We supply workshops that overhaul dry, spring-loaded tractor clutches. Each clutch has three release levers set radially, and we need a replacement pivot lever arm, complete with everything that mounts it except small locking parts that workshops stock.

1. **Action.** The release bearing pushes the inner end away from the clutch cover, and the outer end draws the pressure plate toward it. 10 mm of bearing travel must lift the plate at least 2 mm. A push of 1.3 kN must pull the plate with at least 4.5 kN.
2. **Strength.** 1.3 kN at the bearing on every stroke, for a million strokes; 2 kN without permanent set.
3. **Cover.** Steel wall, 6 mm (5 to 6.5 mm occurs), with one 20 mm hole per lever at 140 mm radius. No more than 15 mm may stand outside the wall. Inside, 36 mm is free at the hole, measured tangentially.
4. **Plate.** Two lugs, 17 mm apart and 28 mm over their outer faces, with 10 mm holes. Their axis lies 25.5 mm outboard of the cover hole and, with the clutch engaged, 29.5 mm from the cover's inner face. The plate moves in a straight line.
5. **Bearing.** A flat, hard ring that can meet the lever 95 to 110 mm inboard of the cover hole, about 1 mm inside the cover's inner face. Contact height must adjust at least 2 mm each way, and the three levers must set level within 0.2 mm.
6. **Fitting.** Before it is bolted up, the lever must tilt at least 28° each way on its mounting, so that it can be worked in between the lugs.
7. **Size and mass.** At most 165 mm long and 0.5 kg complete.
8. **Environment.** -30 to 150 °C, 2,200 rpm, lining dust, and no lubrication between overhauls.
9. **Volume and cost.** 9,000 levers a year. This is a mid-priced spare: cost matters, but a failure means splitting the tractor.

---

**What the clutch asks of one lever**

1. **Ratio.** The plate lugs fix the short arm at 25.5 mm. The pull needs a long arm of at least 4.5 / 1.3 × 25.5 = 88 mm, and the lift allows at most 10 / 2 × 25.5 = 127.5 mm. I take 102 mm, near the middle of the bearing's band. The ratio is 4.

2. **Loads.** At 2 kN on the tip, the plate pin pulls 2 × 4 = 8 kN. Both forces pull the lever away from the cover, so the fulcrum carries 10 kN. At each working stroke the figures are 1.3, 5.2 and 6.5 kN.

**Letting an arc drive a straight-moving plate**

3. **Fixed fulcrum, oblong outer eye.** A 10 mm stroke turns the lever 5.6°, and its outer eye leaves the straight line by 25.5 × (1 - cos 5.6°) = 0.12 mm. Two round eyes with running fits would bind. A swinging link at the fulcrum would cure that, but it adds a pivot whose play is magnified at the tip. Instead, the plate pin's bush has a bore of 10 × 10.8 mm, long along the lever. The pin floats 0.4 mm each way, which also covers the place where the mounting is bolted.

4. **Two different bushes.**
   - The plate pin bears on a flat flank. At 8 kN over 15.2 mm of length the contact pressure is about 1,950 MPa. The lever's own steel, at about 30 HRC, would indent, so pin and bush are case-hardened 16MnCr5 at 60 HRC, packed with molybdenum disulphide paste.
   - The fulcrum has a full round bearing. A bought wrapped bush, 10 × 12 × 15 mm and lined with bronze and PTFE, runs dry at 10,000 / (10 × 15) = 67 MPa.

**An arm that is strong at the fulcrum and light at the tip**

5. **Blank.** A parallel 23 × 16 mm bar would bring the assembly to about 0.58 kg, over the limit. A tapered profile cut from 16 mm plate comes to about 0.5 kg, with nothing in hand, and leaves only 3 mm beside an M10 thread. A ductile iron casting with a yield of 320 MPa would have only a tenth in hand over the stress in decision 6. A drop forging in 42CrMo4, tempered to about 30 HRC (yield about 750 MPa), puts metal where it works.

6. **Sections.** The head is 16 mm thick and 23 mm deep. The arm is 12 mm thick, tapers 4° a side to about 10 mm deep at the boss, and has a sunk web between two ribs.
   - At the fulcrum eye the depth averages 22 mm after draft. I = 16 × (22³ - 12³) / 12 = 11,900 mm⁴, so 204 N m gives about 195 MPa.
   - In the arm, 15 mm from the fulcrum, I is about 6,200 mm⁴: 174,000 × 10.35 / 6,200 = 290 MPa. At 50 mm it is still about 265 MPa, so the taper follows the load.
   - The fulcrum eye is kept to 12 mm because the moment peaks there.

**Holding the fulcrum through one 20 mm hole**

7. **Clevis and bolt.** A clevis with its own stud and an outside nut would stand 3.5 + 1.6 + 10.8 = 15.9 mm outside the cover, which is too much. An M12 × 22 bolt screwed into the clevis's base stands 3.5 + 1.6 + 7.5 = 12.6 mm.

8. **Clevis section.** It is milled from 19.05 × 25.4 mm bright bar, with a 16.4 mm slot and 4.5 mm cheeks. The pin through it is 32 mm long. With a 30 mm bar and the same pin ends it would be 36.6 mm, over the 36 mm allowed. Each cheek carries 5 kN on (19.05 - 10) × 4.5 = 41 mm², or 123 MPa.

9. **Clamping.** 80 N m gives about 80 / (0.16 × 0.012) = 42 kN. The base bridges the 20 mm hole, so the bolt bends it and draws the cheeks in, by an estimated 0.2 mm in all. The slot is therefore 0.4 mm wider than the lever. Only 3.5 mm of wall stands beside the thread, with an estimated stress near 720 MPa, so the bar is 42CrMo4 bought hardened and tempered.

10. **Collar.** Its 19.9 mm spigot centres the bolt in the cover. The spigot is 4.5 mm long and ends short of the clevis even in a 5 mm wall, so the wall itself is clamped. A hardened washer keeps the bolt head from sinking into the C45 collar.

11. **Tilt.** With a flat slot floor 17.5 mm from the pin, the head would touch at about 25°. Bevels of 32° at both ends allow 32° on the head's side and 36° on the arm's.

12. **Fulcrum pin.** With 10 kN spread over the bush, bending is 5,000 × (10.45 - 3.75) = 33.5 N m, or about 340 MPa in a 9.98 mm journal. A 10.03 mm land is pressed into one cheek, so the lever turns on its lined bush only. A circlip outside each cheek secures the pin.

**Levelling three crowns**

13. **Screw.** M10 × 1 moves 0.17 mm per flat of its head; the coarse M10 thread would move 0.25 mm. The crowned head rolls on the flat bearing as the lever tilts. A stock lock nut jams on the faced boss.

**Making 9,000 a year**

- **Lever:** drop forged with the parting on its mid-plane, 6° draft on head and arm, and 1 mm of stock on the machined faces; milled, bored, tapped, hardened and tempered, shot blasted, then ground on faces and eyes.
- **Clevis:** sawn from bar; both cheeks reamed and the slot cut in one holding; faced and tapped.
- **Bush and fulcrum pin:** turned, case-hardened and ground. The bush's oblong bore is broached while soft, and its flanks are finished after hardening.
- **Plate pin and adjusting screw:** cold headed. The pin is cross-drilled while soft and ground after hardening; the screw's thread is rolled.
- **Collar:** turned and parted from bar.
- **Finish:** made pieces are blackened. The layer is about 1 µm, which leaves the fits alone. The lever's ground faces stay bright.
- **Bought:** wrapped bush, bolt, washer, lock nut and two circlips.

**Order of assembly**

1. Press both bushes in, just under the lever's faces: oblong bore along the lever, wrapped joint away from the cover's side.
2. Run the nut onto the screw, screw it into the boss and nip the nut.
3. Slide the clevis over the inner eye, base on the side of the screw's head.
4. Push the fulcrum pin in, thin end first, press its land home and fit both circlips. Check that the lever swings freely.
5. Put washer and collar on the bolt and start it in the clevis.
6. Paste the outer bush and insert the plate pin.
7. At the clutch, take out pin and bolt, pin the lever between the lugs with a split pin from the workshop's stock, bolt up with thread lock to 80 N m, and level the crowns with the play taken up.

**Check against the brief**

| Need | Verdict |
|---|---|
| Lift 2 mm | 2.5 mm by geometry, about 2.2 mm estimated under load; not shown with the fits at their limits, which must be worked out, then tested |
| Pull 4.5 kN | Met: 5.2 kN, about 5 kN after pivot friction |
| 2 kN without set | Met by calculation for the lever, 240 × 2 / 1.3 = 370 MPa at the fulcrum eye against 750; not shown for the bolted clevis, which must change as told below; it and the screw's crown, at about 2,700 MPa of contact pressure, are to be tested |
| A million strokes | To be tested |
| Cover | Met: 12.6 mm outside, 32 mm inside; the bolt engages 10.4 to 11.9 mm over the range of walls |
| Lugs | Met: 16 mm head in 17 mm; the split pin's hole starts 28.9 mm from the pin's head |
| Bearing position | Met: 102 mm inboard, crown 1 mm inside the cover's face |
| Adjustment 2 mm each way | Met: 4.6 mm in, and 3 mm out with a full diameter of thread engaged |
| Level within 0.2 mm | Met in setting, 0.17 mm a flat; hold after locking to be tested |
| Tilt 28° | Met: 32° and 36° |
| 165 mm, 0.5 kg | Met: 148.7 mm, about 0.41 kg |
| Temperature, dust, no lubrication | To be tested, including the thread lock at 150 °C |
| 2,200 rpm | The lever pulls outward with about 0.24 × 0.107 × 230² = 1.4 kN, small beside the 42 kN clamp; to be tested |
| Cost | Not costed |

**Risks that stay open**

- The forged edge beside the fulcrum eye is the fatigue weak spot, with an estimated local peak near 240 MPa at each stroke. Shot blasting must not be left out, and the fatigue limit of the blasted edge must be worked out before the test.
- The clevis has little in hand beside its thread: about 720 MPa against 750, before any scatter in tightening. The bolt must not go beyond 80 N m, and before release the bar must be made wider along the lever.
- The clevis bears on only about 150 mm² of cover, or 280 MPa. The wider bar will spread this, but the buyer must still name the cover's steel. Settling there needs a test.
- Pivot play, with the plate pin's play in the lugs, gives 5 × 0.02 + 4 × (0.04 + 0.04) = 0.42 mm at the tip, and more at the limits of the fits.

design.py (build123d, millimetres) builds the pieces and their assembly, and ends with product, the parts list, where each made piece names the folder of its shop programs. Its other words: bodies: what moves as one, the first standing still; joins: how the copies of a body hold; joints: a tree, each at 0 in the pose drawn; after: joints that move first; holds_by: the pair that keeps a setting, or hand, or load; loose: taken away before the rest moves; stops: copies that meet at the end of a range; order: each copy with the way it comes from, and how far; show: about six seconds of the product at work; stands: false if it is held, hung or bolted down; mounted: what a wall, door or bench holds; comes_out: pulls right out; part_of: the larger machine; carries: the load of its use; yearly: how many are made in a year; spec: the ratings, loads, sizes and flows of such a product; tolerances: datums, sizes and fits that matter, by piece.

FILE: design.py
"""Release lever of a tractor clutch, with its clevis, pins and adjusting screw."""
import math

from build123d import *


# Lever: x runs from the fulcrum to the tip; the forging dies part on z = 0
SHORT_ARM = 25.5  # fulcrum to plate pin
LONG_ARM = 102  # fulcrum to adjusting screw
HEAD_R = 11.5
HEAD_T = 16
ARM_T = 12
ARM_ROOT = 11.4  # half the arm's depth at the fulcrum
ARM_TAPER = 4  # degrees a side
DRAFT = 6
STOCK = 1  # on the machined faces
FLASH, FLASH_T = 0.2, 1.5  # the band that trimming leaves on the parting line
RIB_W = 3.6  # parting line to the web
WEB_T = 4  # at the fulcrum; the underside is sunk alike
WEB_RISE = 1  # degrees a side: the web thickens toward the boss
WEB_START, WEB_END, WEB_END_R = 5, 93, 1.2  # the web runs out in the blend of the boss
WEB_DRAFT = 10
CORNER_R = 1.5
LIP_R = 1  # inner edge of a rib
BOSS_D = 19
BOSS_L = 16
BOSS_DRAFT = 12  # its ends are cones
PLATE_EYE_D = 16
FULCRUM_EYE_D = 12  # small, since the moment peaks here
EYES = {(-SHORT_ARM, 0): PLATE_EYE_D, (0, 0): FULCRUM_EYE_D}
EYE_LEAD = 60  # the cone that leads a bush in
EDGE = 0.3  # broken edges

# Plate pivot, packed with molybdenum disulphide paste
BORE_D = 10
BUSH_D = PLATE_EYE_D + 0.04  # press fit, with 0.02 to 0.04 of interference
BUSH_L = HEAD_T - 0.2  # just under both faces
BUSH_LEAD = 0.8  # at 15 degrees
FLOAT = 0.4  # each way: the bore is oblong along the lever, since the plate moves straight and the eye on an arc
PLATE_PIN_D = BORE_D - 0.04  # running fit between the flanks, which the press fit closes by up to 0.02
PLATE_PIN_L = 35  # under the head
PLATE_PIN_OUT = 12  # beyond the lever's face
PLATE_PIN_HEAD_D, PLATE_PIN_HEAD_H = 14, 3
PIN_CHAMFER = 0.6
CROSS_HOLE_D = 3.2  # for the ISO 1234 split pin that is fitted with the pressure plate
CROSS_HOLE_END = 4.5

# Fulcrum: the pin is fast in the clevis, and the lever turns on it in a lined bush, whose joint lies on the unloaded side
FULCRUM_PIN_D = BORE_D - 0.02  # f7, as the bush asks
LAND_D = BORE_D + 0.03  # press fit in the near cheek
FULCRUM_PIN_L = 32
FULCRUM_PIN_R = 0.8
GROOVE_D, GROOVE_W = 9.6, 1.1  # DIN 471, 10 mm shaft

# Clevis: z runs along the fulcrum pin, the base lies toward -y
CLEVIS_W, CLEVIS_T, CLEVIS_R = 19.05, 25.4, 0.6  # 3/4 x 1 inch bright flat bar, bought hardened and tempered to 30 HRC
CLEVIS_TOP, CLEVIS_BASE = 9.5, 29.5  # from the pin
SLOT_W = HEAD_T + 0.4  # the cheeks spring in by half of this play when the bolt draws the base onto the cover
SLOT_FLOOR = 17.5  # from the pin
SWING = 36  # from the working place until the arm meets a bevel of the slot's floor
BEVEL = SWING - ARM_TAPER
GROOVE_Z = CLEVIS_T / 2 + 0.1
LAND_Z = SLOT_W / 2 + EDGE  # where the pin's land begins

# Collar: its spigot centres the bolt in the clutch cover and ends short of the clevis,
# so that the bolt clamps the cover's wall between flange and clevis
COVER_T, COVER_HOLE = 6, 20  # the wall that fills the gap
COLLAR_D, COLLAR_T = 28, 3.5
SPIGOT_D, SPIGOT_L, SPIGOT_LEAD = COVER_HOLE - 0.1, 4.5, 0.5
COLLAR_BORE = 12.2

# Adjusting screw, M10 x 1
SCREW_D, SCREW_PITCH = 10, 1
SCREW_L = 28  # a diameter of thread still engages when it is backed out 3
SCREW_AF, SCREW_HEAD_H, CROWN_R = 12, 6.5, 16  # the hexagon is sized to go with the stock nut
SCREW_OUT = 14  # boss to head

# Bought parts
BOLT_AF, BOLT_HEAD_H = 19, 7.5  # DIN 933; tightened to 80 N m, with thread lock, when it goes into the clutch
BOLT_FACE_D, BOLT_FACE_H = 17.4, 0.6  # the raised face under its head
BOLT_D, BOLT_PITCH, BOLT_L = 12, 1.75, 22  # M12 x 22: it ends inside the clevis's base
WRAPPED_BUSH_BORE, WRAPPED_BUSH_OD, WRAPPED_BUSH_L = BORE_D, FULCRUM_EYE_D, 15  # ISO 3547, lined to run dry
WRAPPED_BUSH_WALL, WRAPPED_BUSH_CH = 1, 0.6
WASHER_ID, WASHER_OD, WASHER_T = 13, 24, 1.6  # the sizes of BS 4320 form B
NUT_AF, NUT_H = 16, 8.4
CLIP_T, CLIP_BACK, CLIP_LUG, CLIP_LUG_W, CLIP_HOLE, CLIP_GAP = 1, 1.8, 3.3, 3, 1.5, 3.6  # DIN 471, which leaves gap and lug outline to the maker

# How the round pieces stand about their axes, degrees
CLIP_TURN, PLATE_PIN_TURN, BOLT_TURN, SCREW_TURN = -5, -40, 27, 8

# Newtons on the adjusting screw: 1300 at each stroke of the pedal, and this without permanent set
RATED = 2000

MID_Z = PLATE_PIN_HEAD_H + PLATE_PIN_L - PLATE_PIN_OUT - HEAD_T / 2  # the lever's mid-plane
SEAT = Plane.XZ.offset(BOSS_L / 2).shift_origin((LONG_ARM, -BOSS_L / 2, 0))  # of the lock nut, on the boss
UP = (Align.CENTER, Align.CENTER, Align.MIN)
DOWN = (Align.CENTER, Align.CENTER, Align.MAX)


def tan(degrees):
    return math.tan(math.radians(degrees))


def arm_half(x):
    """Half the arm's depth on the parting line."""
    return ARM_ROOT - x * tan(ARM_TAPER)


def slot_floor(x):
    """The y of a bevel of the slot's floor: the lever's edge lies on it at the end of its swing."""
    return -(HEAD_R + FLASH) / math.cos(math.radians(BEVEL)) - abs(x) * tan(BEVEL)


def chamfered_hexagon(across_flats, height, both=False):
    """Head or nut, standing on z = 0, with its corners turned off at 30 degrees."""
    r = across_flats / 2
    drop = r / 2 * tan(30)
    with BuildPart() as hexagon:
        with BuildSketch(Plane.XZ):
            Polygon((0, 0), (r, 0), (1.5 * r, drop if both else 0), (1.5 * r, height - drop), (r, height), (0, height), align=None)
        revolve()
        with BuildSketch():
            RegularPolygon(r, 6, major_radius=False)
        extrude(amount=height, mode=Mode.INTERSECT)
    return hexagon.part


def make_forging():
    with BuildPart() as forging:
        with BuildSketch() as arm:
            Polygon(*[(x, side * arm_half(x)) for x, side in ((0, -1), (LONG_ARM, -1), (LONG_ARM, 1), (0, 1))], align=None)
        extrude(amount=ARM_T / 2, taper=DRAFT)
        fillet(forging.edges().group_by(Axis.Z)[-1].sort_by(SortBy.LENGTH)[-2:], CORNER_R)
        with BuildSketch(Plane.XY.offset(WEB_T / 2).rotated((0, -WEB_RISE, 0))) as web:  # sunk web between the ribs
            Polygon(*[(x, side * (arm_half(x) - RIB_W)) for x, side in ((WEB_START, -1), (WEB_END, -1), (WEB_END, 1), (WEB_START, 1))], align=None)
            fillet(web.vertices(), WEB_END_R)
        extrude(amount=ARM_T / 2, taper=-WEB_DRAFT, mode=Mode.SUBTRACT)
        fillet(forging.faces(Select.LAST).filter_by(GeomType.PLANE).sort_by(Axis.Z)[0].edges(), CORNER_R)
        fillet(forging.faces().sort_by(Axis.Z)[-1].inner_wires()[0].edges(), LIP_R)
        with BuildSketch() as head:
            with Locations((-SHORT_ARM / 2, 0)):
                SlotCenterToCenter(SHORT_ARM, 2 * HEAD_R)
        extrude(amount=HEAD_T / 2 + STOCK, taper=DRAFT)
        fillet(forging.edges(Select.NEW), LIP_R)
        fillet(forging.faces().sort_by(Axis.Z)[-1].edges(), CORNER_R)
        mirror(about=Plane.XY)
        with BuildSketch(Plane.XY.shift_origin((LONG_ARM, 0, 0))) as boss:
            near, far, lean = -BOSS_L / 2 - STOCK, BOSS_L / 2, BOSS_D / 2 * tan(BOSS_DRAFT)
            Polygon((0, near - lean), (BOSS_D / 2, near), (BOSS_D / 2, far), (0, far + lean), align=None)
            fillet(boss.vertices().group_by(Axis.X)[-1], CORNER_R)
        revolve(axis=Axis((LONG_ARM, 0, 0), (0, 1, 0)))
        fillet(forging.edges(Select.NEW), CORNER_R)
        with BuildSketch():  # trimmed flash
            add([arm.sketch, head.sketch])
            offset(amount=FLASH)
        extrude(amount=FLASH_T / 2, both=True)
    return forging.part


def make_lever():
    with BuildPart() as lever:
        add(make_forging())
        with BuildSketch(Plane.XY.offset(HEAD_T / 2), Plane.XY.reverse().offset(HEAD_T / 2)):  # ground faces of the head
            Circle(SHORT_ARM + HEAD_R)
        extrude(amount=STOCK, mode=Mode.SUBTRACT)
        with BuildSketch(SEAT):
            Circle(BOSS_D)
        extrude(amount=BOSS_L / 2, mode=Mode.SUBTRACT)
        for eye, d in EYES.items():
            with Locations(*[Pos(eye) * Rot(side, 0, 0) * Pos(0, 0, HEAD_T / 2) for side in (0, 180)]):
                CounterSinkHole(d / 2, d / 2 + EDGE, counter_sink_angle=EYE_LEAD)
        with Locations(SEAT):
            Hole(SCREW_D / 2)  # M10 x 1, tapped through
    return lever.part


def make_bush():
    with BuildPart() as bush:
        Cylinder(BUSH_D / 2, BUSH_L)
        chamfer(bush.edges().filter_by(GeomType.CIRCLE), BUSH_LEAD, BUSH_LEAD * tan(15), reference=bush.faces().filter_by(GeomType.CYLINDER)[0])
        with Locations(*[Rot(side, 0, 0) * Pos(0, 0, BUSH_L / 2) for side in (0, 180)]):
            CounterSinkHole(BORE_D / 2 - EDGE, BORE_D / 2 + EDGE, counter_sink_angle=90)
        with BuildSketch():
            SlotCenterToCenter(2 * FLOAT, BORE_D)
        extrude(amount=BUSH_L, both=True, mode=Mode.SUBTRACT)
    return bush.part


def make_wrapped_bush_bush():
    lead = WRAPPED_BUSH_CH * math.tan(math.radians(20))
    with BuildPart() as bush:
        Cylinder(WRAPPED_BUSH_OD / 2, WRAPPED_BUSH_L, align=(Align.CENTER, Align.CENTER, Align.MIN))
        chamfer(bush.edges().filter_by(GeomType.CIRCLE), WRAPPED_BUSH_CH, lead, reference=bush.faces().filter_by(GeomType.CYLINDER)[0])
        Cylinder(WRAPPED_BUSH_BORE / 2, 3 * WRAPPED_BUSH_L, mode=Mode.SUBTRACT)
        chamfer(bush.edges().filter_by(GeomType.CIRCLE).filter_by(lambda e: abs(e.radius - WRAPPED_BUSH_BORE / 2) < 0.01), 0.2 * WRAPPED_BUSH_WALL)
        with Locations((0, -WRAPPED_BUSH_OD / 2, 0)):
            Box(0.1 + 0.008 * WRAPPED_BUSH_OD, WRAPPED_BUSH_OD, 3 * WRAPPED_BUSH_L, mode=Mode.SUBTRACT)  # the joint
    return bush.part


def make_clevis():
    with BuildPart() as clevis:
        with Locations((0, (CLEVIS_TOP - CLEVIS_BASE) / 2)):
            Box(CLEVIS_W, CLEVIS_TOP + CLEVIS_BASE, CLEVIS_T)
        fillet(clevis.edges().filter_by(Axis.Y), CLEVIS_R)
        chamfer(clevis.faces().sort_by(Axis.Y)[0].edges(), EDGE)
        with BuildSketch():  # slot, its floor bevelled at both ends
            Polygon((0, slot_floor(0)), (CLEVIS_W, slot_floor(CLEVIS_W)), (CLEVIS_W, CLEVIS_TOP), (-CLEVIS_W, CLEVIS_TOP), (-CLEVIS_W, slot_floor(CLEVIS_W)), align=None)
            Rectangle(CLEVIS_W, 2 * SLOT_FLOOR)
        extrude(amount=SLOT_W / 2, both=True, mode=Mode.SUBTRACT)
        with Locations((0, 0, CLEVIS_T / 2)):
            CounterSinkHole(BORE_D / 2, BORE_D / 2 + EDGE, counter_sink_angle=90)
        with Locations(Plane.XZ.offset(CLEVIS_BASE)):
            Hole(BOLT_D / 2, CLEVIS_BASE - SLOT_FLOOR)  # M12
    return clevis.part


def make_fulcrum_pin():
    with BuildPart() as pin:
        Cylinder(FULCRUM_PIN_D / 2, FULCRUM_PIN_L)
        with Locations((0, 0, LAND_Z)):
            Cylinder(LAND_D / 2, FULCRUM_PIN_L / 2 - LAND_Z, align=UP)
        ends = pin.edges().filter_by(GeomType.CIRCLE).sort_by(Axis.Z)
        fillet([ends[0], ends[-1]], FULCRUM_PIN_R)
        with BuildSketch(Plane.XY.offset(GROOVE_Z), Plane.XY.reverse().offset(GROOVE_Z)):
            Circle(BORE_D)
            Circle(GROOVE_D / 2, mode=Mode.SUBTRACT)
        extrude(amount=GROOVE_W, mode=Mode.SUBTRACT)
    return pin.part


def make_plate_pin():
    with BuildPart() as pin:
        Cylinder(PLATE_PIN_HEAD_D / 2, PLATE_PIN_HEAD_H, align=DOWN)
        fillet(pin.edges().filter_by(GeomType.CIRCLE), EDGE)
        Cylinder(PLATE_PIN_D / 2, PLATE_PIN_L, align=UP)
        fillet(pin.edges(Select.LAST).sort_by(Axis.Z)[0], EDGE)
        chamfer(pin.edges().sort_by(Axis.Z)[-1], PIN_CHAMFER)
        with Locations((0, 0, PLATE_PIN_L - CROSS_HOLE_END)):
            Cylinder(CROSS_HOLE_D / 2, 2 * PLATE_PIN_D, rotation=(0, 90, 0), mode=Mode.SUBTRACT)
    return pin.part


def make_collar():
    with BuildPart() as collar:
        Cylinder(COLLAR_D / 2, COLLAR_T, align=UP)
        chamfer(collar.edges().filter_by(GeomType.CIRCLE), EDGE)
        Cylinder(SPIGOT_D / 2, SPIGOT_L, align=DOWN)
        chamfer(collar.edges().sort_by(Axis.Z)[0], SPIGOT_LEAD)
        Hole(COLLAR_BORE / 2)
    return collar.part


def make_adjusting_screw():
    with BuildPart() as screw:
        add(chamfered_hexagon(SCREW_AF, SCREW_HEAD_H, both=True))
        with Locations((0, 0, SCREW_HEAD_H - CROWN_R)):  # the crown that the release bearing pushes on
            Sphere(CROWN_R, rotation=(90, 0, 0), mode=Mode.INTERSECT)
        Cylinder(SCREW_D / 2, SCREW_L, align=DOWN)
        chamfer(screw.edges().sort_by(Axis.Z)[0], 0.8 * SCREW_PITCH)
    return screw.part


def make_lock_nut():
    with BuildPart() as nut:
        add(chamfered_hexagon(NUT_AF, NUT_H, both=True))
        Hole(SCREW_D / 2)
    return nut.part


def make_clevis_bolt():
    with BuildPart() as bolt:
        with Locations((0, 0, BOLT_FACE_H)):
            add(chamfered_hexagon(BOLT_AF, BOLT_HEAD_H - BOLT_FACE_H))
        Cylinder(BOLT_FACE_D / 2, BOLT_FACE_H, align=UP)
        Cylinder(BOLT_D / 2, BOLT_L, align=DOWN)
        chamfer(bolt.edges().sort_by(Axis.Z)[0], BOLT_PITCH / 2)
    return bolt.part


def make_washer():
    with BuildPart() as washer:
        Cylinder(WASHER_OD / 2, WASHER_T, align=UP)
        Hole(WASHER_ID / 2)
    return washer.part


def make_circlip():
    inner, outer = GROOVE_D / 2, GROOVE_D / 2 + CLIP_LUG
    across = (CLIP_GAP + CLIP_LUG_W) / 2  # from the middle to a plier hole
    down = math.sqrt((outer - CLIP_LUG / 2) ** 2 - across**2)
    with BuildPart() as clip:
        with BuildSketch() as ring:
            with Locations((0, 0.2 * CLIP_BACK)):  # off centre: the ring thins toward its lugs
                Circle(inner + 0.8 * CLIP_BACK)
            Polygon((-inner - CLIP_BACK * 0.7, 0), (-across - CLIP_LUG_W / 2, -outer), (across + CLIP_LUG_W / 2, -outer), (inner + CLIP_BACK * 0.7, 0), align=None)
            Circle(outer, mode=Mode.INTERSECT)
            Circle(inner, mode=Mode.SUBTRACT)
            Rectangle(CLIP_GAP, 2 * outer, align=(Align.CENTER, Align.MAX), mode=Mode.SUBTRACT)
            fillet(ring.vertices().filter_by_position(Axis.Y, -outer, -down), CLIP_HOLE / 2)
            with Locations((-across, -down), (across, -down)):
                Circle(CLIP_HOLE / 2, mode=Mode.SUBTRACT)
        extrude(amount=CLIP_T)
    return clip.part


if __name__ == "__main__":
    lever_at = Pos(0, 0, MID_Z)
    clevis_at = lever_at * Rot(0, 0, SWING)
    collar_at = clevis_at * Rot(90, 0, 0) * Pos(0, 0, CLEVIS_BASE + COVER_T)
    seat_at = lever_at * SEAT.location * Rot(0, 0, SCREW_TURN)
    circlip = make_circlip()
    assembly = Compound(children=[
        clevis_at * make_clevis(),  # Clevis-1
        lever_at * make_lever(),  # Lever-1
        lever_at * Pos(-SHORT_ARM, 0, 0) * make_bush(),  # Bush-1
        lever_at * Rot(0, 0, 180) * Pos(0, 0, -WRAPPED_BUSH_L / 2) * make_wrapped_bush_bush(),  # Fulcrum bush-1
        lever_at * make_fulcrum_pin(),  # Fulcrum pin-1
        lever_at * Pos(0, 0, GROOVE_Z) * Rot(0, 0, CLIP_TURN) * circlip,  # Circlip-1
        lever_at * Rot(0, 180, 0) * Pos(0, 0, GROOVE_Z) * circlip,  # Circlip-2
        Pos(-SHORT_ARM, 0, PLATE_PIN_HEAD_H) * Rot(0, 0, PLATE_PIN_TURN) * make_plate_pin(),  # Plate pin-1
        collar_at * make_collar(),  # Collar-1
        collar_at * Pos(0, 0, COLLAR_T) * make_washer(),  # Washer-1
        collar_at * Pos(0, 0, COLLAR_T + WASHER_T) * Rot(0, 0, BOLT_TURN) * make_clevis_bolt(),  # Clevis bolt-1
        seat_at * make_lock_nut(),  # Lock nut-1
        seat_at * Pos(0, 0, SCREW_OUT) * make_adjusting_screw(),  # Adjusting screw-1
    ])

BOLT_WAY = [math.sin(math.radians(SWING)), -math.cos(math.radians(SWING)), 0]  # from the fulcrum toward the cover
TIP = [LONG_ARM, 0, MID_Z]
STROKE = math.degrees(10 / LONG_ARM)  # 10 mm at the release bearing
TURNS = 360 * ((SCREW_OUT - NUT_H) / SCREW_PITCH - 1)  # the nut is at the end of the screw's thread
TURNS_OFF = 360 * SCREW_L / SCREW_PITCH  # the screw has left the boss
BLACK = "blackened steel"
product = {
    "name": "Tractor clutch release lever",
    "yearly": 9000,
    "pieces": {
        "Lever": {"folder": "lever", "material": "alloy steel 42CrMo4", "finish": BLACK,  # the ground faces stay bright
                  "threads": [{"male": False, "d": SCREW_D, "pitch": SCREW_PITCH, "from": [LONG_ARM, -BOSS_L / 2, 0], "to": [LONG_ARM, BOSS_L / 2, 0]}]},
        "Bush": {"folder": "bush", "material": "case-hardening steel 16MnCr5", "finish": BLACK},
        "Fulcrum bush": {"bought": "wrapped composite bush 10 x 12 x 15", "material": "mild steel strip with sintered bronze and PTFE lining", "finish": "tin-plated steel", "grams": 3.9},
        "Clevis": {"folder": "clevis", "material": "alloy steel 42CrMo4", "finish": BLACK,
                   "threads": [{"male": False, "d": BOLT_D, "pitch": BOLT_PITCH, "from": [0, -CLEVIS_BASE, 0], "to": [0, -SLOT_FLOOR, 0]}]},
        "Fulcrum pin": {"folder": "fulcrum_pin", "material": "case-hardening steel 16MnCr5", "finish": BLACK},
        "Plate pin": {"folder": "plate_pin", "material": "case-hardening steel 16MnCr5", "finish": BLACK},
        "Collar": {"folder": "collar", "material": "steel C45", "finish": BLACK},
        "Adjusting screw": {"folder": "adjusting_screw", "material": "case-hardening steel 16MnCr5", "finish": BLACK,
                            "threads": [{"male": True, "d": SCREW_D, "pitch": SCREW_PITCH, "from": [0, 0, -SCREW_PITCH], "to": [0, 0, -SCREW_L]}]},
        "Lock nut": {"bought": "hexagon nut ISO 8673 M10 x 1, class 8", "material": "steel C45", "finish": BLACK,
                     "threads": [{"male": False, "d": SCREW_D, "pitch": SCREW_PITCH, "from": [0, 0, 0], "to": [0, 0, NUT_H]}]},
        "Clevis bolt": {"bought": "hexagon bolt DIN 933 M12 x 22, class 8.8, thread lock", "material": "bolt steel 23MnB4", "finish": BLACK,
                        "threads": [{"male": True, "d": BOLT_D, "pitch": BOLT_PITCH, "from": [0, 0, 0], "to": [0, 0, -BOLT_L]}]},
        "Washer": {"bought": "hardened plain washer M12, 13 x 24 x 1.6, 300 HV", "material": "steel C45", "finish": BLACK},
        "Circlip": {"bought": "shaft circlip DIN 471 10 x 1, groove 9.6 x 1.1", "material": "spring steel", "finish": BLACK},
    },
    "bodies": {"clevis": ["Clevis-1"], "lever": ["Lever-1", "Bush-1", "Fulcrum bush-1"], "plate pin": ["Plate pin-1"],
               "screw": ["Adjusting screw-1"], "nut": ["Lock nut-1"]},
    "joins": [["Bush-1", "Lever-1", "press"], ["Fulcrum bush-1", "Lever-1", "press"], ["Fulcrum pin-1", "Clevis-1", "press"],
              ["Circlip-1", "Fulcrum pin-1", "snap"], ["Circlip-2", "Fulcrum pin-1", "snap"]],
    "joints": [
        # The whole swing off the clutch; in it, the plate's springs hold the lever within 7 degrees of SWING
        {"name": "release", "type": "hinge", "on": "clevis", "moves": "lever", "at": [0, 0, MID_Z], "axis": [0, 0, 1], "range": [0, SWING + BEVEL], "holds_by": "load"},
        # As supplied the pin lies loose in its bush; the plate's lugs and a split pin keep it in the clutch
        {"name": "plate pin", "type": "turn-slide", "on": "lever", "moves": "plate pin", "at": [-SHORT_ARM, 0, MID_Z], "axis": [0, 0, -1],
         "range": [0, PLATE_PIN_OUT + HEAD_T], "loose": True},
        {"name": "adjust", "type": "screw", "on": "lever", "moves": "screw", "at": TIP, "axis": [0, -1, 0], "pitch": SCREW_PITCH,
         "range": [-TURNS, TURNS_OFF], "comes_out": True, "after": {"lock": TURNS}, "holds_by": ["Lock nut-1", "Lever-1"]},
        {"name": "lock", "type": "screw", "on": "screw", "moves": "nut", "at": TIP, "axis": [0, -1, 0], "pitch": SCREW_PITCH, "range": [0, TURNS]},
    ],
    "stops": [{"joint": "release", "at": end, "between": ["Lever-1", "Clevis-1"]} for end in (0, SWING + BEVEL)],

    "order": [
        {"put": ["Lever-1"]},
        {"put": ["Bush-1", "Fulcrum bush-1"], "from": [0, 0, 1], "travel": 20},  # on stepped mandrels; an oblong one sets the bore along the lever
        {"group": "adjuster", "steps": [{"put": ["Adjusting screw-1"]}, {"put": ["Lock nut-1"], "from": [0, 1, 0], "travel": 30}]},
        {"put": ["@adjuster"], "from": [0, -1, 0], "travel": 20},
        {"put": ["Clevis-1"], "from": BOLT_WAY, "travel": 40},
        {"put": ["Fulcrum pin-1"], "from": [0, 0, 1], "travel": 35},
        {"put": ["Circlip-1"], "from": [0, 0, 1], "travel": 6},
        {"put": ["Circlip-2"], "from": [0, 0, -1], "travel": 6},
        {"group": "bolt", "steps": [{"put": ["Clevis bolt-1"]},
                                    *[{"put": [ring], "from": [-v for v in BOLT_WAY], "travel": 30} for ring in ("Washer-1", "Collar-1")]]},
        {"put": ["@bolt"], "from": BOLT_WAY, "travel": 20},
        {"put": ["Plate pin-1"], "from": [0, 0, -1], "travel": 40},
    ],
    "show": [{"move": {"release": SWING}, "seconds": 1.2},
             *[{"move": {"release": SWING + angle}, "seconds": 0.5} for angle in (STROKE, 0, STROKE, 0)],
             {"move": {"lock": TURNS}, "seconds": 0.8}, {"move": {"adjust": -TURNS}, "seconds": 1}, {"move": {"release": 0}, "seconds": 1}],
    "carries": [{"on": ["Adjusting screw-1"], "newtons": RATED, "way": [0, 1, 0]}],
    "spec": {"size": [150, None, None], "celsius": [-30, 150], "rpm": 2200,
             "loads": [{"on": "Adjusting screw-1", "newtons": RATED, "way": [0, 1, 0]},
                       {"on": "Plate pin-1", "newtons": RATED * LONG_ARM / SHORT_ARM, "way": [0, 1, 0], "at": [-SHORT_ARM, 0, MID_Z]}]},
    "tolerances": {
        "Lever": {"general": "ISO 2768-mK", "datums": [[-SHORT_ARM / 2, 0, -HEAD_T / 2], [0, FULCRUM_EYE_D / 2, 0], [-SHORT_ARM, PLATE_EYE_D / 2, 0]],
                  "features": [{"at": [x, y, 0], "size": "H6", "position": 0.1, "ra": 0.8} for x, y in EYES]
                  + [{"at": [-SHORT_ARM / 2, 0, HEAD_T / 2], "place": 0.03}]},
        "Bush": {"features": [{"at": [BUSH_D / 2, 0, 0], "size": "h5", "ra": 0.8}, {"at": [BORE_D / 2 + FLOAT, 0, 0], "size": "H7", "ra": 0.4}]},
        "Clevis": {"general": "ISO 2768-mK", "features": [{"at": [BORE_D / 2, 0, (SLOT_W + CLEVIS_T) / 4], "size": "H7"},
                                                          {"at": [0, -(CLEVIS_BASE + SLOT_FLOOR) / 2, 0], "position": 0.1},
                                                          *[{"at": [0, -BORE_D, side * SLOT_W / 2], "place": 0.03} for side in (1, -1)]]},
        "Fulcrum pin": {"features": [{"at": [FULCRUM_PIN_D / 2, 0, 0], "size": "h6", "ra": 0.4}, {"at": [LAND_D / 2, 0, (LAND_Z + GROOVE_Z) / 2], "size": "h6"},
                                     *[{"at": [GROOVE_D / 2, 0, side * (GROOVE_Z + GROOVE_W / 2)], "size": "h10"} for side in (1, -1)]]},
        "Plate pin": {"features": [{"at": [PLATE_PIN_D / 2, 0, PLATE_PIN_L / 2], "size": "h6", "ra": 0.4}]},
        "Collar": {"general": "ISO 2768-mK", "features": [{"at": [SPIGOT_D / 2, 0, -SPIGOT_L / 2], "size": "h9"}]},
    },
    # The clutch cover is clamped between clevis and collar
    "stands": False, "mounted": ["Clevis-1", "Collar-1"], "part_of": "tractor clutch",
}
